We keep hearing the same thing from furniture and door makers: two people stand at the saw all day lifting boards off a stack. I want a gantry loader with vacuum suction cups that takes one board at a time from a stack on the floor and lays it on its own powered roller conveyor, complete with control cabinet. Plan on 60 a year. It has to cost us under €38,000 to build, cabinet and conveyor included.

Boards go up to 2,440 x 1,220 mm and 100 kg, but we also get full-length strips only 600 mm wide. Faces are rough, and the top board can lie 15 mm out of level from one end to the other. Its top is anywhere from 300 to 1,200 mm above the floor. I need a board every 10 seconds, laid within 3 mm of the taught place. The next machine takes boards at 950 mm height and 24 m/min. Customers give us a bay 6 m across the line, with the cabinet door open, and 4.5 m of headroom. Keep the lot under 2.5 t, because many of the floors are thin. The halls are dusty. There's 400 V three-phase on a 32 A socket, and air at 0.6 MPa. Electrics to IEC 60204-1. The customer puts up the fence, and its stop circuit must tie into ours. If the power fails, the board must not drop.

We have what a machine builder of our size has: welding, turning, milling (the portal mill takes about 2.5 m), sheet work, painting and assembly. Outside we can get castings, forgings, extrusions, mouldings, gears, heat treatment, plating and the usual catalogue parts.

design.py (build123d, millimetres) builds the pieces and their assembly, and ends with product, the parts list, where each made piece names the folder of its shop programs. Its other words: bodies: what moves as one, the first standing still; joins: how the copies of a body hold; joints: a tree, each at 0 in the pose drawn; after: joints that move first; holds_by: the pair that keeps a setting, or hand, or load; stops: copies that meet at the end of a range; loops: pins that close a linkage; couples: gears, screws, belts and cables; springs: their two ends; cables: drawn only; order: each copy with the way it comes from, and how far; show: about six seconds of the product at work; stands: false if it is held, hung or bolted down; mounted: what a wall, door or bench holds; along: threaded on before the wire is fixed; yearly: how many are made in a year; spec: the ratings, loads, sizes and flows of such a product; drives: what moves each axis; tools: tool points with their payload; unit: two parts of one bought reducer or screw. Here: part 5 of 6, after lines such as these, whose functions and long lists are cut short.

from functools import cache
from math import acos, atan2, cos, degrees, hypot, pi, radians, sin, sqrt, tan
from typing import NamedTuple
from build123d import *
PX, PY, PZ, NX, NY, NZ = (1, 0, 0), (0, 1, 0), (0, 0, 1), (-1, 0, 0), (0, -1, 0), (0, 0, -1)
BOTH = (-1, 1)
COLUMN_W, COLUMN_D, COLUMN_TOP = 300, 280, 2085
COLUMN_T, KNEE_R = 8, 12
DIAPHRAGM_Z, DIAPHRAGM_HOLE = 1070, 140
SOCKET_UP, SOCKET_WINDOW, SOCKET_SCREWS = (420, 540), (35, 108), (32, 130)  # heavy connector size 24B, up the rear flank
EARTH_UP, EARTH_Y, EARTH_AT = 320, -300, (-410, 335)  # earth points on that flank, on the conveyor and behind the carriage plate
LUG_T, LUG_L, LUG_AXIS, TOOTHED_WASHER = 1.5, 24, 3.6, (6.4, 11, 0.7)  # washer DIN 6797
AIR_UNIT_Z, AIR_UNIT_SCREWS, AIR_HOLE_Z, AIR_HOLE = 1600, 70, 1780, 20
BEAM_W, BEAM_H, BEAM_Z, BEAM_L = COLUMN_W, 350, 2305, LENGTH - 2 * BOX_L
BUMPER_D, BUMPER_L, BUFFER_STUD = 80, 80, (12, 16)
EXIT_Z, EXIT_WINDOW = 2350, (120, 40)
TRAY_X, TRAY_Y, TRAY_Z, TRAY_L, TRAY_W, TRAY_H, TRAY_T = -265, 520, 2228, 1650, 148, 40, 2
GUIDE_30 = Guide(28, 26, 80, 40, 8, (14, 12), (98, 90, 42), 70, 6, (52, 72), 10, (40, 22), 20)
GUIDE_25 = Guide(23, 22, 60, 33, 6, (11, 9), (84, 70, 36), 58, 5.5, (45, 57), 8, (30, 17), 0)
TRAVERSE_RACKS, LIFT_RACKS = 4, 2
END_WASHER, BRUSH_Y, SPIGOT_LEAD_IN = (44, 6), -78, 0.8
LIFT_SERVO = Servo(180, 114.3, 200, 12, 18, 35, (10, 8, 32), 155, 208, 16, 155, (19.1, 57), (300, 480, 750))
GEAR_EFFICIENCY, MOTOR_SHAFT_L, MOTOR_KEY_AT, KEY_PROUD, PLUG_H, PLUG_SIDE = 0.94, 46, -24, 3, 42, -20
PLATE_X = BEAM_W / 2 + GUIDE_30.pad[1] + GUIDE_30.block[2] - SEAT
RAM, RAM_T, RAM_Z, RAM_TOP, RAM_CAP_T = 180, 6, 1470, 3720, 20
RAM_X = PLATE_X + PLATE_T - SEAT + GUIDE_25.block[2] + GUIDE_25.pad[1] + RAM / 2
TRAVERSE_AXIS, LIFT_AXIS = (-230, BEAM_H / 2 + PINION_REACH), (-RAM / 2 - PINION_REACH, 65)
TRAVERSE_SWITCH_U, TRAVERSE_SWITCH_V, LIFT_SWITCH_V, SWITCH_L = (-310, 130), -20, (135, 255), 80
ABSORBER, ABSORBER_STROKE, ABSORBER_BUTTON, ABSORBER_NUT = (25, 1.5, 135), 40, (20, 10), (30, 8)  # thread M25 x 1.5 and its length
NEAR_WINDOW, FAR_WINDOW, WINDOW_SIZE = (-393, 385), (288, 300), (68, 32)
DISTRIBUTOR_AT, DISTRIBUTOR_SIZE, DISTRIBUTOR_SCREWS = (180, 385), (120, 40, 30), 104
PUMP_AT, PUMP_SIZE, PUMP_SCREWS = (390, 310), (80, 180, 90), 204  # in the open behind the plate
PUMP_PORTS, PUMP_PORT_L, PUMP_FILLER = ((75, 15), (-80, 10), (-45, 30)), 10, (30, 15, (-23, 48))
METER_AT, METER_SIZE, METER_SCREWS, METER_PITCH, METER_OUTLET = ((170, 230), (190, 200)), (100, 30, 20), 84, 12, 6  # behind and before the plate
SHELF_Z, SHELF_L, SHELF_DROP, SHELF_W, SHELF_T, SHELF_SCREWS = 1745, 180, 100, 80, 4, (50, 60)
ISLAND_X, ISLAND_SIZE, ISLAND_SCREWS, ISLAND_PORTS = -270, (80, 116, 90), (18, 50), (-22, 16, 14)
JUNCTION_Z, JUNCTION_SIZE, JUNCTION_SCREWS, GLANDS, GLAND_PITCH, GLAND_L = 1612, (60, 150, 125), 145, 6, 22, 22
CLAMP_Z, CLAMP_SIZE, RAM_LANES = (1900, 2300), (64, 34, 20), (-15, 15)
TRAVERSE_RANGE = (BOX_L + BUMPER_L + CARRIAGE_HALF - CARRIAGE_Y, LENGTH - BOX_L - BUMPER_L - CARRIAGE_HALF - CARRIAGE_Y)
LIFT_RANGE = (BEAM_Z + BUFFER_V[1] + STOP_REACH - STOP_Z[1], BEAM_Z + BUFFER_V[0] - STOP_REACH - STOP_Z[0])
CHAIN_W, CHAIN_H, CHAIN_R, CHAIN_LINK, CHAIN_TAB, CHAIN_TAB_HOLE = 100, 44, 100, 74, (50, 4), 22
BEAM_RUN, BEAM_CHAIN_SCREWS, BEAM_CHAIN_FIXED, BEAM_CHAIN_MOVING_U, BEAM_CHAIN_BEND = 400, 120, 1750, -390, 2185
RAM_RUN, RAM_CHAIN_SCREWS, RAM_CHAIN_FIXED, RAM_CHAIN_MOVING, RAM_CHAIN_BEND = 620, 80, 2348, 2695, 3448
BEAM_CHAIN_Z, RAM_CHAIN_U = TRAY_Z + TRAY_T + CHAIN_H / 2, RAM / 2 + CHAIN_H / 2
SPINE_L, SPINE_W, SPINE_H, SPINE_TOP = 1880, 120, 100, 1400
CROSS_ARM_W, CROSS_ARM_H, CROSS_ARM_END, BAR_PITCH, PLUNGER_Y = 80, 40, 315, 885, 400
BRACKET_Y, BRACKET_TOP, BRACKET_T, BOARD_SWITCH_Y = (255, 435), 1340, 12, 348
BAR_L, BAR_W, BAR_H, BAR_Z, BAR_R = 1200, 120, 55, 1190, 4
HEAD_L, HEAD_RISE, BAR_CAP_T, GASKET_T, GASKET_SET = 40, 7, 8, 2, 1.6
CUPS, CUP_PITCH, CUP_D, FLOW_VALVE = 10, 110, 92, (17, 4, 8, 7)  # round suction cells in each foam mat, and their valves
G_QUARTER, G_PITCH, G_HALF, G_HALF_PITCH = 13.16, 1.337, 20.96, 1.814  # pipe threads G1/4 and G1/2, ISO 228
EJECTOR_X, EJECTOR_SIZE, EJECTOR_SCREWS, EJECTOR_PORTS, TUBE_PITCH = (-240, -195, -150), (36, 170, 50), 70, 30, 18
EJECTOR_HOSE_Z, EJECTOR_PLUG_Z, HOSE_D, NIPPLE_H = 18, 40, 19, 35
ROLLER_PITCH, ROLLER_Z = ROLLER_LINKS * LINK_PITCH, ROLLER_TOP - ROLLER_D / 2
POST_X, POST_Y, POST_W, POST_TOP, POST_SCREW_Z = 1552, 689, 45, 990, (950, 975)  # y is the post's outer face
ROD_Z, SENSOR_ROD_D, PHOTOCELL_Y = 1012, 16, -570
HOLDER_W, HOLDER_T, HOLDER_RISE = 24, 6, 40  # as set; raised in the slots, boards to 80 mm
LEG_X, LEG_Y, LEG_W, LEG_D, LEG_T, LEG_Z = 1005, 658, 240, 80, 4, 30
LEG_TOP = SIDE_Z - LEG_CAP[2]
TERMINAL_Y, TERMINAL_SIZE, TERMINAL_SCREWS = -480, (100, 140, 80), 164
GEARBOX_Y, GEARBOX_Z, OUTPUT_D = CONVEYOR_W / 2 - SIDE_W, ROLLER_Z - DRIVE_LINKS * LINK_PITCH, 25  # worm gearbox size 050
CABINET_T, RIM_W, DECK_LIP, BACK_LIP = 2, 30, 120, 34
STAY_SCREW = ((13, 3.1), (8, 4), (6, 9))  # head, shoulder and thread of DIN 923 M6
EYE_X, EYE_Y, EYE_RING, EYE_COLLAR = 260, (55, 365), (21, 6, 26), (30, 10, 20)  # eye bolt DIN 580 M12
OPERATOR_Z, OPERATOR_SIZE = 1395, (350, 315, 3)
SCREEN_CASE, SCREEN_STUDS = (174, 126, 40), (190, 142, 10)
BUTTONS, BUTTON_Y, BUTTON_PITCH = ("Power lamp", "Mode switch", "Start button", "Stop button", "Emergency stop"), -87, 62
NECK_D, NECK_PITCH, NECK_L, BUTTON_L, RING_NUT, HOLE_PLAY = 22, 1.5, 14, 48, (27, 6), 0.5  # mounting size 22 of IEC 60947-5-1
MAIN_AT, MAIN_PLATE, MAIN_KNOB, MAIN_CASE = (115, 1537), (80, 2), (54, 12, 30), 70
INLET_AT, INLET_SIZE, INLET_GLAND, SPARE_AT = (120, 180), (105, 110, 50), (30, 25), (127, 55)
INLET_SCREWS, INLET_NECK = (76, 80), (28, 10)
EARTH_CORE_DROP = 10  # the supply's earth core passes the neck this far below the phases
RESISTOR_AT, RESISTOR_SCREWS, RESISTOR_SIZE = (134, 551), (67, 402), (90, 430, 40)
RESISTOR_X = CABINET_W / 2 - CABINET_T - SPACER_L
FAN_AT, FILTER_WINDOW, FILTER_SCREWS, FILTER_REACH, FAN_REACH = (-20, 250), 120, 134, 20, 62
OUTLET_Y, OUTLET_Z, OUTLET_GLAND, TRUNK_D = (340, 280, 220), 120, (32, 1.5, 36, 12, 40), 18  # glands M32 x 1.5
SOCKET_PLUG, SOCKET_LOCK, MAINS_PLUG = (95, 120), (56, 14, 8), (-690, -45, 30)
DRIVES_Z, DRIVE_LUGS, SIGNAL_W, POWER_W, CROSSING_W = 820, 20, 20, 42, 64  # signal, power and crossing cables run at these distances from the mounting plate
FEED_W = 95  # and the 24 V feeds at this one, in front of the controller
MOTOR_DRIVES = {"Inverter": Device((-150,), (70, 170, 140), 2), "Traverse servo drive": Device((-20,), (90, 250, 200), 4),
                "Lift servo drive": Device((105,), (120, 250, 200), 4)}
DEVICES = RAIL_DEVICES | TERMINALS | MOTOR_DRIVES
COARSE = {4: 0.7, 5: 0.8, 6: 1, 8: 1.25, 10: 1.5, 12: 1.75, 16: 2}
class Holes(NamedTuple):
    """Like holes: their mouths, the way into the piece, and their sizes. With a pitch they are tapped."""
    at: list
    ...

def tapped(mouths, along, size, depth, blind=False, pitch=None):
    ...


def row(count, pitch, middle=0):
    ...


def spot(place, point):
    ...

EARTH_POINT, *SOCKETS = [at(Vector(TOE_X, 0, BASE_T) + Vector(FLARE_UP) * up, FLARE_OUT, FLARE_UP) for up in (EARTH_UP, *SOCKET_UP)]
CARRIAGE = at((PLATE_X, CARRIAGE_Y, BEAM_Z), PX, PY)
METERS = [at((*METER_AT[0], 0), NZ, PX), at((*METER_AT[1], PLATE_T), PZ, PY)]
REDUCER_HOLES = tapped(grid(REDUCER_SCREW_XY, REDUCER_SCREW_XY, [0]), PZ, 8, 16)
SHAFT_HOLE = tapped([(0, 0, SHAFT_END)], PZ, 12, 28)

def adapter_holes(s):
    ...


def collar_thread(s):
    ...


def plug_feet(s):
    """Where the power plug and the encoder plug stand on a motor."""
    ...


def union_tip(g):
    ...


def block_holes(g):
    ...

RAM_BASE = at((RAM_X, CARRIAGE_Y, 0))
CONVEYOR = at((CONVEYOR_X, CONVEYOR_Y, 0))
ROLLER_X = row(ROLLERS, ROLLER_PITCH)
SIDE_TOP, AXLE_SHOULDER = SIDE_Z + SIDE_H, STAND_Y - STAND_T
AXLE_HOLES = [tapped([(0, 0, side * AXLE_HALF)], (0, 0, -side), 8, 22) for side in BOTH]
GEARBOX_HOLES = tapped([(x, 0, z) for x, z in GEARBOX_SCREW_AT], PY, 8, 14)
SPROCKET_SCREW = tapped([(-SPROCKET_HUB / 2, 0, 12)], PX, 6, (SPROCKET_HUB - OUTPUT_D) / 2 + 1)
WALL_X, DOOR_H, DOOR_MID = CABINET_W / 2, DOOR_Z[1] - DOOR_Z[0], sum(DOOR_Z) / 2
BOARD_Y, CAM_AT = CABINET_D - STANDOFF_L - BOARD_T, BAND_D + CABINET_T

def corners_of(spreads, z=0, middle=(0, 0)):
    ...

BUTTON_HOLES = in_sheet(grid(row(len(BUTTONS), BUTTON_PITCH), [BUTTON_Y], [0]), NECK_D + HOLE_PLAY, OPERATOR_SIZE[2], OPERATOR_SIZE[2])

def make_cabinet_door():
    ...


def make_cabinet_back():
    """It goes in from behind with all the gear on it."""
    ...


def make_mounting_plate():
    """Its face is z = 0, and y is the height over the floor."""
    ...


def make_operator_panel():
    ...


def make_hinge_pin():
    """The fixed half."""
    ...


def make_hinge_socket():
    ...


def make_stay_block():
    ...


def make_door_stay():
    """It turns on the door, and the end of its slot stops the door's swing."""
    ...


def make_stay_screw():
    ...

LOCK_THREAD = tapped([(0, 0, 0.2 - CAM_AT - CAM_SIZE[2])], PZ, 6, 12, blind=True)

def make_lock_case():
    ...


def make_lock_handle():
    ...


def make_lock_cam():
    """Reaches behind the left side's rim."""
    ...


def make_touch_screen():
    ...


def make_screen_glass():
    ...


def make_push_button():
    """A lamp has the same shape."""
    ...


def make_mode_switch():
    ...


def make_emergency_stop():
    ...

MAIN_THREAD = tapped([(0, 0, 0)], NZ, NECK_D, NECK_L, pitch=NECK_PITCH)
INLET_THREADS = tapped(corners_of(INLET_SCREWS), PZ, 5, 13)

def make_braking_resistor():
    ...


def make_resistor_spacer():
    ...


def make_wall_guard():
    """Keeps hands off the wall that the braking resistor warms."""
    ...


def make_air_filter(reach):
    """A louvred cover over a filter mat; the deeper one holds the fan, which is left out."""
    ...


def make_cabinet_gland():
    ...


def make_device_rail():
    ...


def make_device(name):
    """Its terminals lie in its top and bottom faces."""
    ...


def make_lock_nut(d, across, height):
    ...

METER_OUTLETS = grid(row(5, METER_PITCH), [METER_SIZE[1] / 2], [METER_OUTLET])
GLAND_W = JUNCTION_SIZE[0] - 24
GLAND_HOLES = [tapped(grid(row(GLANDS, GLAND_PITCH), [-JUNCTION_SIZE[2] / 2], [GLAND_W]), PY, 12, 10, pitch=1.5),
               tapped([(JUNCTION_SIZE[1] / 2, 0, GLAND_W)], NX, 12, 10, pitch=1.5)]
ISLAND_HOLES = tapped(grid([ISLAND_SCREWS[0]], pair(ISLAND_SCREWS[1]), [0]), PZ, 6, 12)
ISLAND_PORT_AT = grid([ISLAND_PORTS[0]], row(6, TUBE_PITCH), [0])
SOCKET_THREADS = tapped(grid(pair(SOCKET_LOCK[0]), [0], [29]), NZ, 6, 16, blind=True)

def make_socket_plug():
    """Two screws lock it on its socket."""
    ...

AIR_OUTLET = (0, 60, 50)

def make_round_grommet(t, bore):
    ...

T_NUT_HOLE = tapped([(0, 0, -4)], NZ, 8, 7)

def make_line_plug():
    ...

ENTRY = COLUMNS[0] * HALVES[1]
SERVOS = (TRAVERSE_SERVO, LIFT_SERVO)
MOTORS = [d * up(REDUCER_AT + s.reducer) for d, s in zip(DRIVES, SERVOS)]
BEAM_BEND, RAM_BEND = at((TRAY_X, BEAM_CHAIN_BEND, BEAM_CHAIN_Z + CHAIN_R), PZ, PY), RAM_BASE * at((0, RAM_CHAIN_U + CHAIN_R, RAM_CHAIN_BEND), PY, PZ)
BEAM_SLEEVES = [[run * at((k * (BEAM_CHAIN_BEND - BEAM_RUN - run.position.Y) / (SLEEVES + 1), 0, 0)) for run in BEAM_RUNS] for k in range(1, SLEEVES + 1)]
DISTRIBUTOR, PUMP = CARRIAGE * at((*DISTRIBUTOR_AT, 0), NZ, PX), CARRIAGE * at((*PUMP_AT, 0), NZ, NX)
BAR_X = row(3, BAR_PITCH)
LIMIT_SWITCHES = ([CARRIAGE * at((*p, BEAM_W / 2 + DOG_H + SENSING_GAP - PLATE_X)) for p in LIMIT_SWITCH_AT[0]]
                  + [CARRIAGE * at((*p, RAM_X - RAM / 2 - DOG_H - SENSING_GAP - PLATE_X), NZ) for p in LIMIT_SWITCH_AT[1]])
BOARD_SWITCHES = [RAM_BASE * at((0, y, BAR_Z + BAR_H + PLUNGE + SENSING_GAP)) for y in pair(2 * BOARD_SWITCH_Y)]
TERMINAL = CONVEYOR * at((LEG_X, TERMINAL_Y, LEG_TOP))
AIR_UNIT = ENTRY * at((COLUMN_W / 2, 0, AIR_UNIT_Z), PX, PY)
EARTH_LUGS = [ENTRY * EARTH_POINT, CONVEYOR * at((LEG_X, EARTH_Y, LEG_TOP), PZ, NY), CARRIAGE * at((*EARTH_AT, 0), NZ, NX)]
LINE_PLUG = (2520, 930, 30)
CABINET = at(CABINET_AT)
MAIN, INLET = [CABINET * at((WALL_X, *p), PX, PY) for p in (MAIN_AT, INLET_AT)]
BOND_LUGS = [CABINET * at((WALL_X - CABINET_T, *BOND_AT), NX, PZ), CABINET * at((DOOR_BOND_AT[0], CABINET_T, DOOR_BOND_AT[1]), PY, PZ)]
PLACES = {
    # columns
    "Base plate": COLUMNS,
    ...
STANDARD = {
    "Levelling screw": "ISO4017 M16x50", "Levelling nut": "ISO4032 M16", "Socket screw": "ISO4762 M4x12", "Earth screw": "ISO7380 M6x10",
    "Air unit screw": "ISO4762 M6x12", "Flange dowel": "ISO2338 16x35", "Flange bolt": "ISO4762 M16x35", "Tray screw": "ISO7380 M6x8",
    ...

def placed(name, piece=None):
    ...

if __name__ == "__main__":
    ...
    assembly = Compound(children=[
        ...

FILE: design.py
        *placed("Inlet screw"),  # Inlet screw
        *placed("Mains plug", make_line_plug()),  # Mains plug
        *placed("Spare grommet", make_round_grommet(CABINET_T, 0)),  # Spare grommet
        *placed("Braking resistor", make_braking_resistor()),  # Braking resistor
        *placed("Resistor spacer", make_resistor_spacer()),  # Resistor spacer
        *placed("Wall guard", make_wall_guard()),  # Wall guard
        *placed("Wall guard screw"),  # Wall guard screw
        *placed("Outlet filter", make_air_filter(FILTER_REACH)),  # Outlet filter
        *placed("Filter fan", make_air_filter(FAN_REACH)),  # Filter fan
        *placed("Filter screw"),  # Filter screw
        *placed("Cabinet gland", make_cabinet_gland()),  # Cabinet gland
        *placed("Gland nut", make_lock_nut(OUTLET_GLAND[0], 41, 7)),  # Gland nut
        *placed("Socket plug", make_socket_plug()),  # Socket plug
        *placed("Plug screw"),  # Plug screw
        *placed("Cabinet back", make_cabinet_back()),  # Cabinet back
        *placed("Back nut"),  # Back nut
        *placed("Back screw"),  # Back screw
        *placed("Standoff"),  # Standoff
        *placed("Mounting plate", make_mounting_plate()),  # Mounting plate
        *placed("Mounting screw"),  # Mounting screw
        *placed("Device rail", make_device_rail()),  # Device rail
        *placed("Device rail screw"),  # Device rail screw
        *placed("Contactor", make_device("Contactor")),  # Contactor
        *placed("Inverter breaker", make_device("Inverter breaker")),  # Inverter breaker
        *placed("Traverse breaker", make_device("Traverse breaker")),  # Traverse breaker
        *placed("Lift breaker", make_device("Lift breaker")),  # Lift breaker
        *placed("Control breaker", make_device("Control breaker")),  # Control breaker
        *placed("Power supply", make_device("Power supply")),  # Power supply
        *placed("Controller", make_device("Controller")),  # Controller
        *placed("Safety relay", make_device("Safety relay")),  # Safety relay
        *placed("Terminal strip", make_device("Terminal strip")),  # Terminal strip
        *placed("End bracket", make_device("End bracket")),  # End bracket
        *placed("Inverter", make_device("Inverter")),  # Inverter
        *placed("Traverse servo drive", make_device("Traverse servo drive")),  # Traverse servo drive
        *placed("Lift servo drive", make_device("Lift servo drive")),  # Lift servo drive
        *placed("Device screw"),  # Device screw
        *placed("Cabinet door", make_cabinet_door()),  # Cabinet door
        *placed("Hinge pin", make_hinge_pin()),  # Hinge pin
        *placed("Hinge socket", make_hinge_socket()),  # Hinge socket
        *placed("Stay block", make_stay_block()),  # Stay block
        *placed("Stay screw", make_stay_screw()),  # Stay screw
        *placed("Door stay", make_door_stay()),  # Door stay
        *placed("Lock case", make_lock_case()),  # Lock case
        *placed("Lock handle", make_lock_handle()),  # Lock handle
        *placed("Lock cam", make_lock_cam()),  # Lock cam
        *placed("Cam screw"),  # Cam screw
        *placed("Operator panel", make_operator_panel()),  # Operator panel
        *placed("Panel stud"),  # Panel stud
        *placed("Panel nut"),  # Panel nut
        *placed("Touch screen", make_touch_screen()),  # Touch screen
        *placed("Screen glass", make_screen_glass()),  # Screen glass
        *placed("Screen nut"),  # Screen nut
        *placed("Power lamp", make_push_button()),  # Power lamp
        *placed("Mode switch", make_mode_switch()),  # Mode switch
        *placed("Start button", make_push_button()),  # Start button
        *placed("Stop button", make_push_button()),  # Stop button
        *placed("Emergency stop", make_emergency_stop()),  # Emergency stop
        *placed("Ring nut", make_lock_nut(NECK_D, *RING_NUT)),  # Ring nut
    ])


# ================================================================ cables and tubes
def lead(body, corners, r, end_body=None):
    """A way along straight lines, with bends of radius r at their corners."""
    points = [Vector(c) for c in corners]
    ways = [(b - a).normalized() for a, b in zip(points, points[1:])]
    through = [[body, points[0], ways[0]]]
    for p, before, after in zip(points[1:], ways, ways[1:]):
        back = r * tan(radians(before.get_angle(after)) / 2)
        through += [[body, p - before * back, before], [body, p + after * back, after]]
    through.append([end_body or body, points[-1], ways[-1]])
    return [[b, list(p), list(w)] for b, p, w in through]


def on_carriage(corners, r):
    return lead("carriage", [spot(CARRIAGE, c) for c in corners], r)


def on_ram(corners, r, end_body=None):
    return lead("ram", [spot(RAM_BASE, c) for c in corners], r, end_body)


def round_bend(body, place, lane, way=1):
    """Through a chain's bend, from its -z side to its +z side or back."""
    turn = [((0, lane, -way * CHAIN_R), PX), ((CHAIN_R, lane, 0), (0, 0, way)), ((0, lane, way * CHAIN_R), NX)]
    return [[body, list(spot(place, p)), list(Vector(spot(place, w)) - place.position)] for p, w in turn]


def through_sleeves(run, x):
    """Out through the sleeves of the beam chain's lower run, or back through those of its upper run."""
    way = BOTH[1 - run]
    return [[f"{('lower', 'upper')[run]} {name} sleeve", [x, place.position.Y + share * BEAM_RUN, place.position.Z], [0, way, 0]]
            for name, share, sleeves in zip(("outer", "inner"), (0.4, 0.6), BEAM_SLEEVES) for place in [sleeves[run]]][::way]


def trunk(lane, start, turn_u, onward, r):
    """Up the near column, out of the beam's end box, along the tray and through the chain to the carriage."""
    x, y, floor, v = TRAY_X + lane, COLUMN_D / 2 + lane, TRAY_Z + 10, BEAM_CHAIN_Z + 2 * CHAIN_R - BEAM_Z
    return (lead("frame", [*start, (0, y, EXIT_Z), (x, y, EXIT_Z), (x, TRAY_Y - 120, EXIT_Z), (x, TRAY_Y + 120, floor), (x, BEAM_CHAIN_FIXED - 200, floor),
                           (x, BEAM_CHAIN_FIXED - 80, BEAM_CHAIN_Z), (x, BEAM_CHAIN_FIXED, BEAM_CHAIN_Z)], TRUNK_R)
            + through_sleeves(0, x) + round_bend("beam chain", BEAM_BEND, -lane) + through_sleeves(1, x)
            + on_carriage([(BEAM_CHAIN_MOVING_U, v, x - PLATE_X), (turn_u, v, x - PLATE_X), *onward], r))


def from_socket(k, lane):
    return [spot(ENTRY * SOCKETS[k], (0, lane, depth)) for depth in (-COLUMN_T - 4, -130)] + [(0, COLUMN_D / 2 + lane, DIAPHRAGM_Z - 200)]


def over_beam(lane, u):
    """Up behind the beam, and forward over the chain arm to the carriage plate."""
    return [(RISE_U, RISE_V - 1.2 * lane, TRAY_X + lane - PLATE_X), (u, NEAR_WINDOW[1], -170)]


def plug_tip(axis, k):
    x, y, z = plug_feet(SERVOS[axis])[k]
    return spot(CARRIAGE.inverse() * MOTORS[axis], (x - PLUG_H, y, z))


def traverse_cable(lane, k):
    u, v, w = plug_tip(0, k)
    return trunk(lane, from_socket(k, lane), RISE_U + 20, [(RISE_U + 20, v, w), (u, v, w)], TRUNK_R)


def lift_cable(lane, k, window_u, inside_w, beside_u, r):
    u, v, w = plug_tip(1, k)
    low, top = LIFT_AXIS[1] + LIFT_SERVO.square / 2 + 14, v + 1.5 * r
    return trunk(lane, from_socket(k, lane), RISE_U, [*over_beam(lane, window_u), (window_u, NEAR_WINDOW[1], inside_w), (beside_u, low + 130, inside_w),
                                                      (beside_u, low, inside_w), (beside_u, low, w), (beside_u, top, w), (u, top, w), (u, v, w)], r)


def into_ram_chain(lane, u, dip):
    """Through the far window, down inside the far cover and up into the chain."""
    outer, w = RAM_CHAIN_U + 2 * CHAIN_R, RAM_X + lane - PLATE_X
    return [(u, FAR_WINDOW[1], 58), (u, dip, 58), (outer, dip, w), (outer, RAM_CHAIN_FIXED - BEAM_Z, w)]


def down_ram(lane, onward, r):
    return round_bend("ram chain", RAM_BEND, lane, -1) + on_ram([(lane, RAM_CHAIN_U, RAM_CHAIN_MOVING), *onward], r)


def to_bar(k, lane_y, aside, r=3 * HOSE_D + 1):
    """From an ejector along the spine, out beside a cross arm and down to a bar's head."""
    x, start = BAR_X[k] + aside, (EJECTOR_X[k], -EJECTOR_SIZE[1] / 2 - NIPPLE_H, SPINE_TOP + EJECTOR_HOSE_Z)
    return on_ram([start, (start[0], lane_y[0], start[2]), (x, lane_y[1], HOSE_Z), (x, -PLUNGER_Y - 70, HOSE_Z), (BAR_X[k], HEAD_Y, HOSE_Z - 14),
                   (BAR_X[k], HEAD_Y, HEAD_Z + NIPPLE_H)], r, f"bar {k + 1}")


def to_ejector(n):
    """From under the valve island, in a long loop down to an ejector's top; the outer tubes go to the farthest ejector."""
    y, side, k = ISLAND_PORT_AT[n][1], BOTH[n // 3], abs(2 * n - 5) // 2
    x, start, foot = ISLAND_X + ISLAND_PORTS[0], SHELF_Z - ISLAND_PORTS[2], SPINE_TOP + EJECTOR_SIZE[2]
    belly, level, port = TUBE_BELLY + 24 * k, foot + 40 + 16 * k, (EJECTOR_X[k], side * EJECTOR_PORTS / 2)
    return on_ram([(x, y, start), (x, y, start - 25), (belly, 1.3 * y, 1590), (belly + 25, 1.3 * y, level), (*port, level), (*port, foot)], 38)


def pump_port(k):
    return spot(CARRIAGE.inverse() * PUMP, (PUMP_SIZE[0] / 2 + PUMP_PORT_L, *PUMP_PORTS[k]))


def meter_inlet(k, out=0):
    return spot(METERS[k], (METER_SIZE[0] / 2 + out, 0, METER_SIZE[2] / 2))


def meter_outlet(k, n, out=0):
    return spot(METERS[k], Vector(METER_OUTLETS[n]) + Vector(PY) * out)


def to_block(k, n, place, guide):
    """Close along the carriage plate, from an oil meter to a block's union."""
    start, tip = meter_outlet(k, n), spot(CARRIAGE.inverse() * place, union_tip(guide))
    return on_carriage([start, (tip[0], start[1], tip[2]) if k else (start[0], *tip[1:]), tip], 14)


def switch_end(k, out=0):
    return spot(CARRIAGE.inverse() * LIMIT_SWITCHES[k], (0, 0, SWITCH_L + out))


def earth_lead(lug, onward):
    return lead("frame", [spot(lug, c) for c in ((LUG_L, 0, LUG_AXIS), (LUG_L + 20, 0, LUG_AXIS), *onward)], 15)


def from_gland(k, z):
    x, y = RAM / 2 + GLAND_W, row(GLANDS, GLAND_PITCH)[k]
    return [(x, y, JUNCTION_Z - JUNCTION_SIZE[2] / 2 + 8), (x, y, z)]


def terminal(name, side, dx, w, copy=0):
    """A point in a device's top (1) or bottom (-1) face, in the cabinet's frame."""
    device = DEVICES[name]
    return device.xs[copy] + dx, BOARD_Y - w, device.z + side * device.size[1] / 2


def in_cabinet(corners, r, body="frame"):
    return lead(body, [spot(CABINET, c) for c in corners], r)


def wire(d, a, b, lane=None):
    """From one terminal to another: straight, or across at the height of a lane."""
    return d, GREY if d < POWER_D else BLACK, in_cabinet([a, *[(x, y, lane) for x, y, _ in (a, b) if lane], b], 3 * d + 1)


def to_strip(d, a):
    return wire(d, a, (*a[:2], terminal("Terminal strip", 1, 0, 0)[2]))


def over_hinge(on_door, in_case, r):
    """The two ends hang down beside the hinge, and the loop between them lets the door swing."""
    return in_cabinet(on_door, r, "door") + in_cabinet(in_case, r)


def button_back(k, dx, out=0):
    return BUTTON_HOLES.at[k][0] + dx, BUTTON_L - OPERATOR_SIZE[2] + out, OPERATOR_Z + BUTTON_Y


def bond_lead(k, out=0):
    return spot(CABINET.inverse() * BOND_LUGS[k], (LUG_L + out, 0, LUG_AXIS))


def out_of_cabinet(k, onward):
    """From the terminal strip through a gland, and down toward the floor beside the cabinet."""
    x, y, z = terminal("Terminal strip", -1, 40 * k - 180, POWER_W)
    inside = [spot(CABINET, c) for c in ((x, y, z), (x, y, z - 120), (x, OUTLET_Y[k], OUTLET_Z))]
    lane, y = FLOOR_LANES[k], inside[-1][1]
    return TRUNK_D, BLACK, lead("frame", [*inside, (lane, y, OUTLET_Z), (lane, y + 130, TRUNK_D / 2), *onward], 3 * TRUNK_D + 1)


def to_socket(k, out):
    return [(FLOOR_LANES[k], COLUMN_D / 2, OUTLET_Z), *[spot(ENTRY * SOCKETS[k], (0, 0, SOCKET_PLUG[1] + z)) for z in (out, 0)]]


POWER_D, SIGNAL_D, FLOOR_LANES = 10, 6, (-860, -920, -980)
TRUNK_R, RISE_U, RISE_V, HOSE_Z, TUBE_BELLY = 44, -520, 300, 1394, -410
HEAD_Y, HEAD_Z = (HEAD_L - BAR_L) / 2, BAR_Z + BAR_H + HEAD_RISE
ISLAND_SIDE = ISLAND_SIZE[1] / 2
BLACK, AMBER, GREY, GREEN = "black rubber", "#d9a562 plastic", "#d8d8d2 plastic", "#7fa32e plastic"
AIR_START = [spot(AIR_UNIT, AIR_OUTLET), (-COLUMN_W / 2 - AIR_OUTLET[2], COLUMN_D / 2, AIR_HOLE_Z), (0, COLUMN_D / 2, AIR_HOLE_Z)]
DISTRIBUTOR_BACK = -DISTRIBUTOR_SIZE[2]
BEHIND_POST = (POST_X + POST_W / 2 + 2, POST_W / 2 - POST_Y)

# Supplies: 400 V 3~ 32 A feeds the two servo drives and the conveyor's inverter; 24 V 10 A feeds controls, brakes, valves, pump, fan and sensors;
#   air is 0.6 MPa, 350 l/min.
# Cabinet: mains plug -> inlet -> main switch -> two contactors in series -> a breaker for each drive -> the drive -> terminal strip -> three glands.
#   Ahead of the contactors, the control breaker feeds the 24 V supply, whose four outputs are fused at 4 A. Each has its own lead: to the controller,
#   with screen, safety relay and contactor coils (1.5 A); to each servo drive, with its brake (1.5 and 1.7 A); to the terminal strip, for fan, pump, valves and sensors (1.8 A).
#   A lead of 2 x 4 mm2 joins the servo drives' DC links, so both brake through the lift drive's chopper -> silicone lead -> braking resistor (19 A peak).
#   The resistor's thermal cut-out -> silicone lead -> terminal strip, in series with one channel of the stop circuit: when it opens, both contactors drop out.
#   The controller runs the field bus to the drives and the touch screen, and reads the door's buttons; the safety relay works the contactors and the drives' torque-off.
#   Each servo drive has its own torque-off lead; both channels of the fence and of the line's stop circuit come from the terminal strip straight to the safety relay.
# Socket-1, power: lift drive (13 A rated, 35 A peak) and its brake's relay (24 V 1 A) -> 4 x 2.5 + 2 x 1 mm2 -> lift motor and its brake;
#   traverse drive (9 A rated, 27 A peak) and its brake's relay (24 V 0.8 A) -> 4 x 2.5 + 2 x 1 mm2 -> traverse motor and its brake.
#   The drives limit their torque to the reducers' peak.
# Socket-2, signals: each drive's feedback input -> 3 shielded pairs -> its absolute encoder; 24 V and field bus -> sensor distributor ->
#   four limit switches (4 inputs) and the oil pump (1 output); on through the ram's chain -> the I/O module in the junction box ->
#   valve island (6 outputs), three vacuum switches and two board switches (5 inputs).
# Conveyor: inverter (2 A) -> terminal box -> 4 x 1.5 mm2 -> gearmotor.
#   The line plug carries the interlock and the stop circuit on to the next machine.
# Earth: the fourth core of each motor's cable; 6 mm2 leads from the mains inlet, unswitched, to the terminal strip's earth terminals, from these to the studs
#   in the cabinet's side and door, from Socket-1 to the lugs of column and carriage, and from the terminal box to the conveyor's.
# Air: air unit -> 12 mm tube -> valve island -> for each bar, a suction valve and a blow-off valve -> ejector -> 13 mm hose -> channel -> ten flow valves and cells.
#   Hose, channel and cells hold 2 l, which an ejector brings to 60 kPa in 0.5 s. The 30 cells then hold 12 kN.
# Oil: pump -> two meters -> the eight ball blocks and the two pinions' brushes.
# The emergency stop on the cabinet and the site's fence open both channels of the safety relay, for a stop of category 1 (IEC 60204-1): the drives brake at
#   peak torque, the loaded traverse from full speed in 0.35 s and 0.31 m; after 0.5 s the relay takes off all torque and both spring brakes close.
#   Without power the brakes close at once, and stop the traverse in 0.46 m.
#   The suction valves are open without power and the ejectors have check valves, so a board stays on the mats.
# The lift's brake holds 3.4 times the loaded ram through keyed shafts, and the controller tests it at each start. For work on that drive the ram is
#   lowered onto its shock absorber, over the stack's place.
CABLES = [
    (13, BLACK, lift_cable(34, 0, -414, 204, -120, 42)),
    (8, BLACK, lift_cable(22, 1, -400, 172, -140, 28)),
    (13, BLACK, traverse_cable(-14, 0)),
    (8, BLACK, traverse_cable(-26, 1)),
    (10, BLACK, trunk(12, from_socket(1, 12), RISE_U,
                      [*over_beam(12, -386), (-386, DISTRIBUTOR_AT[1], -80), (0, DISTRIBUTOR_AT[1], -80), (70, DISTRIBUTOR_AT[1], DISTRIBUTOR_BACK / 2),
                       (DISTRIBUTOR_AT[0] - DISTRIBUTOR_SIZE[0] / 2, DISTRIBUTOR_AT[1], DISTRIBUTOR_BACK / 2)], 34)),
    (12, GREY, trunk(0, AIR_START, RISE_U, [*over_beam(0, -372), (-372, DISTRIBUTOR_AT[1], -105), (306, DISTRIBUTOR_AT[1], -105), (306, FAR_WINDOW[1], -105),
                                            *into_ram_chain(RAM_LANES[0], 306, -50)], 40)
     + down_ram(RAM_LANES[0], [(RAM_LANES[0], RAM_CHAIN_U, SHELF_Z - 35), (-200, RAM_CHAIN_U, SHELF_Z - 35), (ISLAND_X - 10, 135, SHELF_Z + 20),
                               (ISLAND_X - 10, ISLAND_SIDE, SHELF_Z + 20)], 40)),
    (7, GREY, on_carriage([(210, DISTRIBUTOR_AT[1], DISTRIBUTOR_BACK), (210, DISTRIBUTOR_AT[1], -75), (290, FAR_WINDOW[1], -75),
                           *into_ram_chain(RAM_LANES[1], 290, -75)], 26)
     + down_ram(RAM_LANES[1], [(RAM_LANES[1], RAM_CHAIN_U, JUNCTION_Z), (70, 135, JUNCTION_Z), (RAM / 2 + GLAND_W, 135, JUNCTION_Z),
                               (RAM / 2 + GLAND_W, JUNCTION_SIZE[1] / 2 - 8, JUNCTION_Z)], 26)),
    (5, BLACK, on_carriage([(150, DISTRIBUTOR_AT[1] + DISTRIBUTOR_SIZE[1] / 2, DISTRIBUTOR_BACK / 2), (150, 428, DISTRIBUTOR_BACK / 2),
                            (-300, 428, DISTRIBUTOR_BACK), (-378, NEAR_WINDOW[1], -45), (-378, NEAR_WINDOW[1], 46),
                            (-378, 100, 46), (-378, TRAVERSE_SWITCH_V, 72), switch_end(0, 34), switch_end(0)], 18)),
    (5, BLACK, on_carriage([(190, DISTRIBUTOR_AT[1], DISTRIBUTOR_BACK), (190, DISTRIBUTOR_AT[1], -55), (277, FAR_WINDOW[1], -55), (277, FAR_WINDOW[1], 46),
                            (277, 120, 46), switch_end(1, 34), switch_end(1)], 18)),
    (5, BLACK, on_carriage([(170, DISTRIBUTOR_AT[1], DISTRIBUTOR_BACK), (170, DISTRIBUTOR_AT[1], -52), (170, 320, -52), switch_end(2, 17), switch_end(2)], 16)),
    (5, BLACK, on_carriage([(150, DISTRIBUTOR_AT[1], DISTRIBUTOR_BACK), (150, DISTRIBUTOR_AT[1], -62), switch_end(3, 38), switch_end(3)], 18)),
    (5, BLACK, on_carriage([(DISTRIBUTOR_AT[0] + DISTRIBUTOR_SIZE[0] / 2, DISTRIBUTOR_AT[1], DISTRIBUTOR_BACK / 2), pump_port(0)], 18)),
    (4, GREY, on_carriage([pump_port(1), meter_inlet(0)], 14)),
    (4, GREY, on_carriage([pump_port(2), (265, *pump_port(2)[1:]), (265, FAR_WINDOW[1], -30), (265, FAR_WINDOW[1], 50), meter_inlet(1, 40), meter_inlet(1)], 14)),
    *[(4, GREY, to_block(0, n, place, GUIDE_30)) for n, place in zip((2, 3, 1, 4), PLACES["Traverse block"])],
    *[(4, GREY, to_block(1, n, place, GUIDE_25)) for n, place in zip((1, 0, 3, 4), PLACES["Lift block"])],
    (4, GREY, on_carriage([meter_outlet(0, 0), meter_outlet(0, 0, 20), (100, 195, -METER_OUTLET), (100, 300, -METER_OUTLET), (-30, 335, -METER_OUTLET),
                           (-90, 380, -45), (TRAVERSE_AXIS[0], 380, -45), (TRAVERSE_AXIS[0], TRAVERSE_AXIS[1] - BRUSH_Y + 8, -45)], 14)),
    (4, GREY, on_carriage([meter_outlet(1, 2), meter_outlet(1, 2, 490), (-315, LIFT_AXIS[1], 50), (LIFT_AXIS[0] + BRUSH_Y - 8, LIFT_AXIS[1], 50)], 14)),
    (5, BLACK, on_ram([*from_gland(4, 1500), (RAM / 2 + GLAND_W, 125, 1500), (-190, 125, 1500), (ISLAND_X + 25, 85, SHELF_Z + 40),
                       (ISLAND_X + 25, ISLAND_SIDE, SHELF_Z + 40)], 18)),
    *[(4, BLACK, on_ram([*from_gland(k, 1516), (RAM / 2 + GLAND_W, side * 230, 1516), (0, side * BOARD_SWITCH_Y, HOSE_Z),
                         spot(RAM_BASE.inverse() * switch, (0, 0, SWITCH_L))], 14)) for k, side, switch in zip((0, GLANDS - 1), BOTH, BOARD_SWITCHES)],
    *[(4, BLACK, on_ram([*from_gland(k + 1, z), (RAM / 2 + GLAND_W, y, z), (x, y, z), (x, y, SPINE_TOP + EJECTOR_PLUG_Z),
                         (x, -EJECTOR_SIZE[1] / 2, SPINE_TOP + EJECTOR_PLUG_Z)], 14))
      for k, (x, y, z) in enumerate(zip(reversed(EJECTOR_X), (-105, -113, -121), (1508, 1500, 1492)))],
    *[(12, AMBER, to_ejector(n)) for n in range(6)],
    *[(HOSE_D, BLACK, to_bar(k, lane_y, aside)) for k, (lane_y, aside) in enumerate((((-190, -190), 62), ((-260, -330), -62), ((-190, -190), -62)))],
    (10, BLACK, lead("frame", [spot(CONVEYOR, c) for c in ((ROLLER_X[0] + 175, GEARBOX_Y - 35, GEARBOX_Z - 8), (ROLLER_X[0] + 175, GEARBOX_Y - 35, LEG_TOP + 30),
                                                           (LEG_X - 130, GEARBOX_Y - 35, LEG_TOP + 30), (LEG_X - 130, TERMINAL_Y, LEG_TOP + 30),
                                                           (LEG_X - TERMINAL_SIZE[0] / 2, TERMINAL_Y, LEG_TOP + 30))], 40)),
    (4, BLACK, lead("frame", [spot(CONVEYOR, c) for c in ((POST_X + 11, PHOTOCELL_Y - 10, ROD_Z + 16), (POST_X + 11, -605, ROD_Z + 16),
                                                          (*BEHIND_POST, ROD_Z + 16 + HOLDER_RISE), (*BEHIND_POST, ROLLER_Z),
                                                          (BEHIND_POST[0], -630, SIDE_TOP + 45), (POST_X + 6, -605, SIDE_TOP + 20),
                                                          (POST_X + 6, -605, LEG_TOP + 60), (LEG_X + 150, TERMINAL_Y - 50, LEG_TOP + 60),
                                                          (LEG_X + TERMINAL_SIZE[0] / 2, TERMINAL_Y - 50, LEG_TOP + 60))], 16)),
    (36, BLACK, [["frame", list(spot(TERMINAL, (TERMINAL_SIZE[0] / 2, 0, 40))), PX], ["frame", [1850, 690, 480], [0.62, 0, -0.78]],
                 ["frame", [2220, 790, 115], [0.8, 0.35, -0.48]], ["frame", LINE_PLUG, PX]]),

    (5, GREEN, earth_lead(EARTH_LUGS[0], [(SOCKET_UP[0] - EARTH_UP - (SOCKET_LOCK[0] + SOCKET_LOCK[1]) / 2, 0, 9)])),
    (5, GREEN, earth_lead(EARTH_LUGS[1], [(EARTH_Y - TERMINAL_Y - TERMINAL_SIZE[1] / 2 - x, 0, 40) for x in (25, 0)])),
    (5, GREEN, trunk(-35, from_socket(0, -35), RISE_U,
                     [(RISE_U, EARTH_AT[1], TRAY_X - 35 - PLATE_X),
                      *[spot(CARRIAGE.inverse() * EARTH_LUGS[2], (LUG_L + out, 0, z)) for out, z in ((28, 70), (28, LUG_AXIS), (0, LUG_AXIS))]], 18)),
]
MAINS_FOOT = spot(INLET, (0, -INLET_SIZE[1] / 2 - INLET_GLAND[1], INLET_SIZE[2] / 2))
MAIN_X, CONVEYOR_FEED = WALL_X - CABINET_T - MAIN_CASE / 2, spot(TERMINAL, (-TERMINAL_SIZE[0] / 2, -40, 20))
CHOPPER = terminal("Lift servo drive", -1, 40, POWER_W)
CUT_OUT, MAIN_EARTH = terminal("Terminal strip", 1, 200, POWER_W), terminal("Terminal strip", -1, 175, POWER_W)
EARTH_CORE = (INLET_AT[0], INLET_AT[1] - EARTH_CORE_DROP)
CABINET_CABLES = [
    (TRUNK_D, BLACK, lead("frame", [MAINS_FOOT, (*MAINS_FOOT[:2], 55), (-55, -230, TRUNK_D / 2), (-45, MAINS_PLUG[1], TRUNK_D / 2),
                                    (MAINS_PLUG[0] + 130, *MAINS_PLUG[1:]), MAINS_PLUG], 3 * TRUNK_D + 1)),
    (12, BLACK, in_cabinet([(WALL_X - INLET_NECK[1], *INLET_AT), (240, *INLET_AT), (240, 220, INLET_AT[1]), (288, 250, 300), (288, 250, 1340), (MAIN_X, MAIN_AT[0], 1440),
                            (MAIN_X, MAIN_AT[0], MAIN_AT[1] - MAIN_CASE / 2)], 37)),
    (12, BLACK, in_cabinet([(MAIN_X, MAIN_AT[0], MAIN_AT[1] + MAIN_CASE / 2), (MAIN_X, MAIN_AT[0], 1612), (*terminal("Contactor", 1, 5, POWER_W)[:2], 1612),
                            terminal("Contactor", 1, 5, POWER_W)], 37)),
    wire(POWER_D, terminal("Contactor", -1, 5, POWER_W), terminal("Contactor", -1, -5, POWER_W, 1), 1350),
    wire(POWER_D, terminal("Contactor", 1, 0, POWER_W, 1), terminal("Lift breaker", 1, 12, POWER_W), 1525),
    wire(POWER_D, terminal("Lift breaker", 1, -12, POWER_W), terminal("Traverse breaker", 1, -20, POWER_W), 1525),
    wire(POWER_D, terminal("Traverse breaker", 1, 20, SIGNAL_W), terminal("Inverter breaker", 1, 0, SIGNAL_W), 1525),
    wire(POWER_D, terminal("Inverter breaker", -1, 0, POWER_W), terminal("Inverter", 1, 15, POWER_W), 1020),
    wire(POWER_D, terminal("Traverse breaker", -1, 0, POWER_W), terminal("Traverse servo drive", 1, 30, POWER_W)),
    wire(POWER_D, terminal("Lift breaker", -1, 0, POWER_W), terminal("Lift servo drive", 1, 25, POWER_W), 1020),
    wire(SIGNAL_D, terminal("Contactor", 1, -12, SIGNAL_W), terminal("Control breaker", 1, 0, SIGNAL_W), 1550),
    wire(SIGNAL_D, terminal("Control breaker", -1, 0, SIGNAL_W), terminal("Power supply", -1, 15, SIGNAL_W), 1345),
    wire(SIGNAL_D, terminal("Power supply", -1, -20, SIGNAL_W), terminal("Controller", 1, -60, SIGNAL_W)),
    wire(SIGNAL_D, terminal("Controller", 1, 60, SIGNAL_W), terminal("Safety relay", 1, -10, SIGNAL_W), 1275),
    wire(SIGNAL_D, terminal("Safety relay", 1, 12, SIGNAL_W), terminal("Contactor", -1, 12, SIGNAL_W)),
    wire(SIGNAL_D, terminal("Contactor", -1, -12, SIGNAL_W), terminal("Contactor", -1, 5, SIGNAL_W, 1), 1370),
    wire(SIGNAL_D, terminal("Safety relay", -1, 12, SIGNAL_W), terminal("Lift servo drive", 1, 40, SIGNAL_W), 1040),
    wire(SIGNAL_D, terminal("Safety relay", -1, 12, CROSSING_W), terminal("Traverse servo drive", 1, 0, CROSSING_W), 1040),
    wire(SIGNAL_D, terminal("Safety relay", -1, 12, POWER_W), terminal("Terminal strip", 1, 180, SIGNAL_W), 540),
    wire(SIGNAL_D, terminal("Controller", -1, -20, SIGNAL_W), terminal("Inverter", 1, -20, SIGNAL_W)),
    wire(SIGNAL_D, terminal("Inverter", 1, 22, SIGNAL_W), terminal("Traverse servo drive", 1, -30, SIGNAL_W), 985),
    wire(SIGNAL_D, terminal("Traverse servo drive", 1, 30, SIGNAL_W), terminal("Lift servo drive", 1, -40, SIGNAL_W), 985),
    *[to_strip(POWER_D, terminal(name, -1, 0, POWER_W)) for name in MOTOR_DRIVES],
    *[to_strip(SIGNAL_D, terminal(name, -1, dx, SIGNAL_W)) for name, dx in (("Controller", -60), ("Traverse servo drive", -30), ("Lift servo drive", -40))],
    wire(POWER_D, terminal("Traverse servo drive", -1, 30, POWER_W), terminal("Lift servo drive", -1, -25, POWER_W), 650),
    (POWER_D, BLACK, in_cabinet([CHOPPER, (*CHOPPER[:2], 600), (CHOPPER[0], RESISTOR_AT[0], 600), (RESISTOR_X - RESISTOR_SIZE[2], RESISTOR_AT[0], 600)], 31)),
    wire(SIGNAL_D, terminal("Terminal strip", -1, -10, SIGNAL_W), (FAN_AT[0], BOARD_Y - SIGNAL_W, FAN_AT[1] + (FILTER_WINDOW - 1) / 2)),
    (5, GREEN, in_cabinet([bond_lead(0), bond_lead(0, 60), (180, BOARD_Y - SIGNAL_W, 340), terminal("Terminal strip", -1, 190, SIGNAL_W)], 16)),
    (5, GREEN, over_hinge([bond_lead(1), bond_lead(1, 40), (220, 60, 264), (220, 60, 160)],
                          [(190, 150, 160), (190, 150, 300), (150, BOARD_Y - SIGNAL_W, 340), terminal("Terminal strip", -1, 160, SIGNAL_W)], 16)),
    (8, GREY, over_hinge([(60, SCREEN_CASE[2] - OPERATOR_SIZE[2], 1400), (60, 70, 1400), (235, 60, 1400), (235, 60, 1100)],
                         [(235, 170, 1100), (235, 170, 1290), (-130, 230, 1290), (-130, BOARD_Y - POWER_W, 1290), terminal("Controller", 1, 20, POWER_W)], 25)),
    (8, GREY, over_hinge([button_back(4, 4), button_back(4, 4, 35), (210, 60, 1250), (210, 60, 1060)],
                         [(205, 160, 1060), (205, 160, 1110), (190, 230, 1090), (190, BOARD_Y - POWER_W, 1070), terminal("Safety relay", -1, -10, POWER_W)], 25)),
    *[(4, GREY, in_cabinet([button_back(k, 5), button_back(k, 5, 16), button_back(k + 1, -5, 16), button_back(k + 1, -5)], 13, "door")) for k in range(len(BUTTONS) - 1)],
    out_of_cabinet(0, to_socket(0, 170)),
    out_of_cabinet(1, to_socket(1, 260)),
    out_of_cabinet(2, [(FLOOR_LANES[2], CONVEYOR_FEED[1], TRUNK_D / 2), (-700, CONVEYOR_FEED[1], TRUNK_D / 2), (-700, *CONVEYOR_FEED[1:]), CONVEYOR_FEED]),
    (5, GREEN, in_cabinet([(WALL_X - INLET_NECK[1], *EARTH_CORE), (MAIN_EARTH[0], *EARTH_CORE), (*MAIN_EARTH[:2], EARTH_CORE[1]), MAIN_EARTH], 16)),
    (SIGNAL_D, GREY, in_cabinet([(RESISTOR_X - RESISTOR_SIZE[2], *RESISTOR_AT), (CUT_OUT[0], *RESISTOR_AT), (*CUT_OUT[:2], RESISTOR_AT[1]), CUT_OUT], 3 * SIGNAL_D + 1)),
    wire(SIGNAL_D, terminal("Power supply", -1, -20, FEED_W), terminal("Terminal strip", 1, -185, SIGNAL_W), 540),
    wire(SIGNAL_D, terminal("Power supply", -1, 0, FEED_W), terminal("Traverse servo drive", 1, -30, FEED_W), 1060),
    wire(SIGNAL_D, terminal("Power supply", -1, 20, FEED_W), terminal("Lift servo drive", 1, -30, FEED_W), 1080),
]


# ================================================================ the product
def some(name, part=0, parts=1):
    """The copies of a piece, or one of so many equal shares of them."""
    count = len(PLACES[name]) // parts
    return [f"{name}-{k + 1}" for k in range(part * count, (part + 1) * count)]


def every(*names, part=0, parts=1):
    return [copy for name in names for copy in some(name, part, parts)]


def axis_of(copy, way=PZ):
    name, _, number = copy.rpartition("-")
    place = PLACES[name][int(number) - 1]
    return [round(c, 6) for c in Vector(spot(place, way)) - place.position]


def put(copies, way, travel):
    return [{"put": [copies] if isinstance(copies, str) else copies, "from": list(way), "travel": travel}]


def one_by_one(copies, way, travel):
    return [step for copy in copies for step in put(copy, way, travel)]


def along_axis(copies, travel=None, way=PZ):
    """Screws, and whatever else goes in along its own z: one step for each direction."""
    ways = {}
    for copy in copies:
        ways.setdefault(tuple(axis_of(copy, way)), []).append(copy)
    size = STANDARD.get(copies[0].rpartition("-")[0], "")
    return [step for w, group in ways.items() for step in put(group, w, travel or (int(size.partition("x")[2] or 25) + 5))]


def first(*copies):
    return [{"put": list(copies)}]


def group(name, steps):
    return [{"group": name, "steps": steps}]


def joined(kind, a, others):
    return [[a, b, kind] for b in others]


def threads(*patterns, male=False):
    return [{"male": male, "d": h.d, "pitch": h.pitch, "from": list(p), "to": list(Vector(p) + Vector(h.along) * h.depth)} for h in patterns for p in h.at]


def stud(d, length, pitch, along=NZ):
    return threads(Holes([(0, 0, 0)], along, d, length, pitch), male=True)


def made(names, material, finish):
    return {name: {"folder": name.lower().replace(" ", "_"), "material": material, "finish": finish} for name in names}


def bought(name, finish, material, grams, tapped_holes=None):
    return {"bought": name, "finish": finish, "material": material, "grams": grams, **({"threads": tapped_holes} if tapped_holes else {})}


def lock_nut(d, pitch, height, finish, material, grams):
    return bought(f"lock nut M{d} x {pitch}", finish, material, grams, threads(tapped([(0, 0, 0)], PZ, d, height, pitch=pitch)))


WHITE, STEEL, DARK = "#e2e2dc paint", "steel", "black plastic"
S235, AL_6061, AL_6063 = "mild steel S235", "aluminium 6061-T6", "aluminium 6063-T6"
AXES = ("Traverse", "Lift")
MOTOR_NAMES = ("AC servo motor 130 flange 400 V 3 kW 3000 rpm 9.55 N m with 24 V spring brake 16 N m and absolute encoder",
               "AC servo motor 180 flange 400 V 6 kW 3000 rpm 19.1 N m with 24 V spring brake 43 N m and absolute encoder")
CHAIN_NAMES = [f"cable chain 30 x 85 R100 with dividers and strain-relief end brackets, {stroke:.0f} mm stroke"
               for stroke in (TRAVERSE_RANGE[1] - TRAVERSE_RANGE[0], LIFT_RANGE[1] - LIFT_RANGE[0])]
ROLLER_NAME = "conveyor roller 76 x 1292 with 3 mm rubber sleeve, double sprocket 08B 14 teeth, two ball bearings"
CABINET_GREY, SWITCHGEAR_GREY, RED = "#d9dbd2 paint", "#c4c6c4 plastic", "#b3261e plastic"
LOCK_NAME = "lever handle for cabinet doors, quarter turn with detents"
SCREEN_NAME = "touch screen 7 inch, 24 V 10 W, with field bus and four M4 studs"
GEARMOTOR_NAME = "geared motor 400 V 0.75 kW, worm stage size 050, 93 rpm, 60 N m"

PIECES = {
    **made(["Base plate", "Column face", "Flank", "Entry flank", "Diaphragm", "Corbel cheek", "Corbel plate", "Cap plate",
            "Beam flange", "Box back", "Box front", "Box end", "Box top", "Gusset", "Beam tube", "Beam rail pad", "Beam rack pad", "Tray arm",
            "Carriage plate", "Buffer arm", "Chain arm", "Chain anchor", "Ram flange", "Ram tube", "Ram cap", "Ram rail pad", "Ram rack pad", "Valve shelf",
            "Hub plate", "Hub web", "Hub end", "Leg", "Leg cap", "Cross member", "Foot plate", "Foot upright", "Sensor post", "Gearmotor mount",
            "Ram rib", "Ram lug", "Spine", "Spine cap", "Cross arm", "Arm cap", "Plunger bracket", "Post foot"], S235, WHITE),
    **made(["Near cover", "Far cover", "Chain tray", "End panel", "Outfeed panel", "Chain guard", "Outfeed guard", "Chain trough", "Drive hood"], "steel DC01", WHITE),
    **made(["Cabinet deck", "Cabinet left side", "Cabinet right side", "Cabinet band", "Cabinet back", "Cabinet door", "Wall guard"], "steel DC01", CABINET_GREY),
    **made(["Stay block"], S235, CABINET_GREY),
    **made(["Mounting plate", "Door stay"], "galvanised steel DX51D", "zinc steel"),
    **made(["Operator panel"], "aluminium 5052-H32", "#38373a paint"),
    **made(["Drive plate", "Drive cheek", "Roller stand", "Rod holder"], S235, "zinc steel"),
    **made(["Bumper block", "Striker", "Ram stop", "Jack bar", "Switch dog", "End washer", "Plunger cap"], S235, "blackened steel"),
    **made(["Vacuum bar", "Side rail", "Drive side rail"], AL_6063, "aluminium"),
    **made(["Saddle", "Bar cap", "Sensor rod", "Plunger guide"], AL_6061, "aluminium"),
    **made(["Bar head"], AL_6061, "#3f7396 paint"),
    **made(["Plunger rod", "Slotted rod"], "stainless steel 303", "stainless steel"),
    **made(["Plunger spring"], "stainless steel 304", "stainless steel"),
    **made(["Bar gasket"], "rubber NBR", BLACK),
    **made(["Suction mat"], "foam", BLACK),
    **made(["Drip cup"], AL_6061, "black paint"),
    **{name: {"bought": size, **({"finish": "blackened steel"} if size.startswith(("ISO4762", "ISO4017", "ISO10642")) else {})} for name, size in STANDARD.items()},
    "Socket": bought("heavy connector size 24B, keyed bulkhead socket 500 V 35 A", "grey paint", "aluminium", 420, threads(SOCKET_THREADS)),
    **{name: bought("ring cable lug M6 for 6 mm2, earth terminal", "nickel", "copper", 4) for name in ("Earth lug", "Bond lug")},
    **{name: bought("toothed lock washer DIN 6797 A 6.4", "zinc steel", STEEL, 0.3) for name in ("Earth washer", "Bond washer")},
    "Air unit": bought("filter regulator G1/2 with gauge and lockable shut-off, 1 MPa", "dark grey plastic", "aluminium", 650),
    "Air grommet": bought("grommet 20 for 12 mm tube", BLACK, "rubber", 4),
    "Cable grommet": bought("oval grommet 120 x 40", BLACK, "rubber", 25),
    "Blind grommet": bought("oval blind grommet 120 x 40", BLACK, "rubber", 60),
    "Plate grommet": bought("oval grommet 68 x 32 for a 25 mm wall", BLACK, "rubber", 25),
    "Tie post": bought("hexagon spacer M8 x 120 with cable ties", "zinc steel", STEEL, 140, stud(8, 12, COARSE[8])),
    "Beam rail": bought("profile rail size 30, 3160 long", "#55585a paint", STEEL, 14100),
    "Ram rail": bought("profile rail size 25, 1980 long", STEEL, STEEL, 6400),
    "Traverse block": bought("flanged ball block size 30 with wipers and oil union", STEEL, STEEL, 1090, threads(block_holes(GUIDE_30))),
    "Lift block": bought("flanged ball block size 25 with wipers and oil union", STEEL, STEEL, 590, threads(block_holes(GUIDE_25))),
    **{name: bought(f"rack module 3, 29 x 29, hardened and ground, {count} lengths of 820", STEEL, STEEL, 4700 * count)
       for name, count in (("Beam rack", TRAVERSE_RACKS), ("Ram rack", LIFT_RACKS))},
    "Pinion": bought("pinion module 3, 40 teeth, with hub, bore 32 with keyway, case-hardened and ground", STEEL, STEEL, 2950),
    "Pinion key": bought("parallel key DIN 6885 A 10 x 8 x 50", STEEL, STEEL, 30),
    "Sprocket key": bought("parallel key DIN 6885 A 8 x 7 x 20", STEEL, STEEL, 8),
    **{f"{axis} motor key": bought("parallel key DIN 6885 A {} x {} x {}".format(*s.key), STEEL, STEEL, 2 * s.key[0]) for axis, s in zip(AXES, SERVOS)},
    "Bumper": bought("cellular polyurethane buffer 80 x 80, 700 J, with M12 stud", "#4a4a46 plastic", "TPU", 400, stud(*BUFFER_STUD, COARSE[12])),
    "Lift buffer": bought("hydraulic emergency shock absorber M25 x 1.5, 40 mm stroke, 310 J", "blackened steel", STEEL, 400, stud(ABSORBER[0], ABSORBER[2], ABSORBER[1])),
    "Lift buffer nut": lock_nut(*ABSORBER[:2], ABSORBER_NUT[1], "blackened steel", STEEL, 20),
    "Cheek pin": bought("diamond locating pin 10 x 30 with collar, hardened and ground", STEEL, STEEL, 14),
    **{f"{axis} {part}": bought(f"planetary reducer size 115, {s.ratio}:1, {s.reducer_torque[0]} N m, {s.reducer_torque[2]} N m at an emergency stop, "
                                f"for {s.square} flange", finish, STEEL, grams, holes)
       for axis, s in zip(AXES, SERVOS) for part, finish, grams, holes in (
           ("reducer", "dark grey paint", 5200 + 10 * s.square, threads(REDUCER_HOLES, adapter_holes(s))), ("reducer output", STEEL, 2000, threads(SHAFT_HOLE)),
           ("reducer input", STEEL, 500, threads(collar_thread(s))))},
    **{f"{axis} {part}": bought(name, finish, STEEL, grams) for axis, name, masses in zip(AXES, MOTOR_NAMES, ((10500, 3500), (14000, 5500)))
       for part, finish, grams in zip(("motor", "rotor"), ("black paint", STEEL), masses)},
    "Oil brush": bought("felt oiler for pinions with M8 stud", "brass", "brass", 140, stud(8, 12, COARSE[8])),
    "Oil pump": bought("lubricator 24 V 20 W with clear 1 l oil tank and filler, two outlets and a keyed M12 plug", "#c9b98a plastic", "PC", 1900),
    "Oil meter": bought("piston distributor for oil, five metered outlets for 4 mm line", "brass", "brass", 380),
    "Sensor distributor": bought("field bus distributor 24 V, bus in and out, six keyed M12 sockets", DARK, "PBT-GF30", 230),
    **{name: bought(f"inductive proximity switch M18 x 1, 24 V, {reach}, with keyed M12 plug", "nickel", "brass", 60, stud(18, SWITCH_L - 8, 1, PZ))
       for name, reach in (("Limit switch", "5 mm on steel"), ("Board switch", "12 mm on any metal"))},
    "Switch nut": lock_nut(18, 1, 4, "nickel", "brass", 8),
    **{f"Beam chain {part}": bought(CHAIN_NAMES[0], DARK, "PA6-GF30", 330) for part in ("run", "outer sleeve", "inner sleeve")},
    "Beam chain bend": bought(CHAIN_NAMES[0], DARK, "PA6-GF30", 800),
    "Ram chain run": bought(CHAIN_NAMES[1], DARK, "PA6-GF30", 700),
    "Ram chain bend": bought(CHAIN_NAMES[1], DARK, "PA6-GF30", 1100),
    "Valve island": bought("valve island 24 V 1 W, three 3/2 valves normally open, three 2/2 normally closed, push-in ports 12", "#9aa0a0 paint", "aluminium",
                           1300, threads(ISLAND_HOLES)),
    "Junction box": bought("junction box 150 x 125 x 60 with field bus I/O module 24 V, 8 inputs and 8 outputs", WHITE, "aluminium", 800, threads(*GLAND_HOLES)),
    "Gland": bought("cable gland M12 for cables of 3 to 7 mm", DARK, "PA6", 5, stud(12, 8, 1.5)),
    "Cable clamp": bought("twin tube clamp 12 mm", DARK, "PP", 35),
    "Guide bush": bought("wrapped plain bush ISO 3547, 18 x 20 x 20, PTFE lined", "bronze", "phosphor bronze", 9),
    "Bar nut": bought("T-slot nut M8 for slot 8", "zinc steel", STEEL, 16, threads(T_NUT_HOLE)),
    "Ejector": bought("multi-stage vacuum ejector 360 l/min with silencer, check valve, blow-off port and 24 V vacuum switch", "dark grey plastic", "aluminium", 600),
    "Hose nipple": bought("hose nipple G1/2 for 13 mm hose, with sealing ring and ferrule", "nickel", "brass", 70, stud(G_HALF, 12, G_HALF_PITCH)),
    "Flow valve": bought("vacuum flow valve G1/4 with sealing ring and screen", "brass", "brass", 12, stud(G_QUARTER, FLOW_VALVE[2], G_PITCH, PZ)),
    "Roller": bought(ROLLER_NAME, "#4b4e4c plastic", STEEL, 6400),
    "Roller axle": bought(ROLLER_NAME, "zinc steel", STEEL, 2300, threads(*AXLE_HOLES)),
    "Axle screw": bought("flanged button head screw ISO 7380-2 M8 x 20", "zinc steel", STEEL, 13, stud(8, 20, COARSE[8])),
    "Roller chain": bought("roller chain 08B-1, 42 links", "blackened steel", STEEL, 370),
    "Drive chain": bought("roller chain 08B-1, 80 links", "blackened steel", STEEL, 700),
    "Drive sprocket": bought("sprocket 08B 14 teeth, bore 25 with keyway", "blackened steel", STEEL, 290, threads(SPROCKET_SCREW)),
    "Gearmotor": bought(GEARMOTOR_NAME, "#3d5f8a paint", "aluminium", 13000, threads(GEARBOX_HOLES)),
    "Gearmotor shaft": bought(GEARMOTOR_NAME, STEEL, STEEL, 1400),
    "Post plug": bought("ribbed plug for square tube 45 x 45 x 5", "#e2e2dc plastic", "LDPE", 10),
    "Photocell": bought("diffuse photocell 24 V with clamp for 16 mm rod", DARK, "ABS", 60),
    "Terminal box": bought("terminal block 500 V 24 A, 12 poles, in a box 100 x 140 x 80 with glands", "grey plastic", "PC", 450),
    "Line plug": bought("keyed mains plug 400 V 16 A, 12 poles, for 36 mm conduit", DARK, "PA6", 350),
    "Mains plug": bought("mains plug IEC 60309, 400 V 32 A, 5 poles, with cord grip", RED, "PA6", 300),
    "Mains inlet": bought("mains terminal box 400 V 32 A with cord grip and a neck through the wall", DARK, "PA6", 350, threads(INLET_THREADS)),
    "Main switch": bought("main switch 400 V 40 A, 3 poles, for a 22 mm hole", SWITCHGEAR_GREY, "PA6", 260, threads(MAIN_THREAD)),
    "Main knob": bought("lockable rotary knob for a main switch, neck M22 x 1.5", "#7d1712 plastic", "PA6", 45, stud(NECK_D, NECK_L, NECK_PITCH)),
    "Main plate": bought("yellow backing disc 80 for a main switch", "#dc9a22 plastic", "PA6", 10),
    "Spare grommet": bought("blind grommet 20", BLACK, "rubber", 3),
    "Cabinet gland": bought("cable gland M32 for cables of 13 to 21 mm", DARK, "PA6", 35, stud(OUTLET_GLAND[0], OUTLET_GLAND[3], OUTLET_GLAND[1])),
    "Gland nut": lock_nut(*OUTLET_GLAND[:2], 7, DARK, "PA6", 6),
    "Socket plug": bought("heavy connector size 24B, keyed plug 500 V 35 A in a hood with screw locking and gland", "grey paint", "aluminium", 480),
    "Eye bolt": bought("eye bolt DIN 580 M12", "zinc steel", STEEL, 180, stud(12, EYE_COLLAR[2], COARSE[12])),
    "Door seal": bought("self-adhesive foam sealing strip 10 x 6, 4.2 m", BLACK, "foam", 35),
    "Hinge pin": bought("pin half of a weld-on lift-off hinge, 80 mm", CABINET_GREY, STEEL, 65),
    "Hinge socket": bought("socket half of a weld-on lift-off hinge, 80 mm", CABINET_GREY, STEEL, 30),
    "Stay screw": bought("shoulder screw DIN 923 M6 x 4", "zinc steel", STEEL, 6, stud(*STAY_SCREW[2], COARSE[6])),
    "Lock case": bought(LOCK_NAME, "#b4b6b0 paint", "zinc", 190, stud(NECK_D, NECK_L, NECK_PITCH)),
    "Lock handle": bought(LOCK_NAME, "#b4b6b0 paint", "zinc", 200, threads(LOCK_THREAD)),
    "Lock cam": bought("cam 40 mm for quarter-turn locks, 8 mm square", "zinc steel", STEEL, 20),
    "Ring nut": lock_nut(NECK_D, NECK_PITCH, RING_NUT[1], DARK, "PA6", 3),
    "Touch screen": bought(SCREEN_NAME, "#8f9396 plastic", "PC-ABS", 560, threads(Holes(corners_of(SCREEN_STUDS), NZ, 4, SCREEN_STUDS[2], COARSE[4]), male=True)),
    "Screen glass": bought(SCREEN_NAME, "#d6e6f5 plastic", "glass", 40),
    **{name: bought(f"{kind} 24 V for a 22 mm hole", finish, "PA6", 45, stud(NECK_D, NECK_L, NECK_PITCH)) for name, (kind, finish) in zip(BUTTONS, (
        ("white pilot lamp", "white plastic"), ("selector switch", DARK), ("white push button", "white plastic"), ("red push button", RED),
        ("latching emergency stop button with two break contacts,", RED)))},
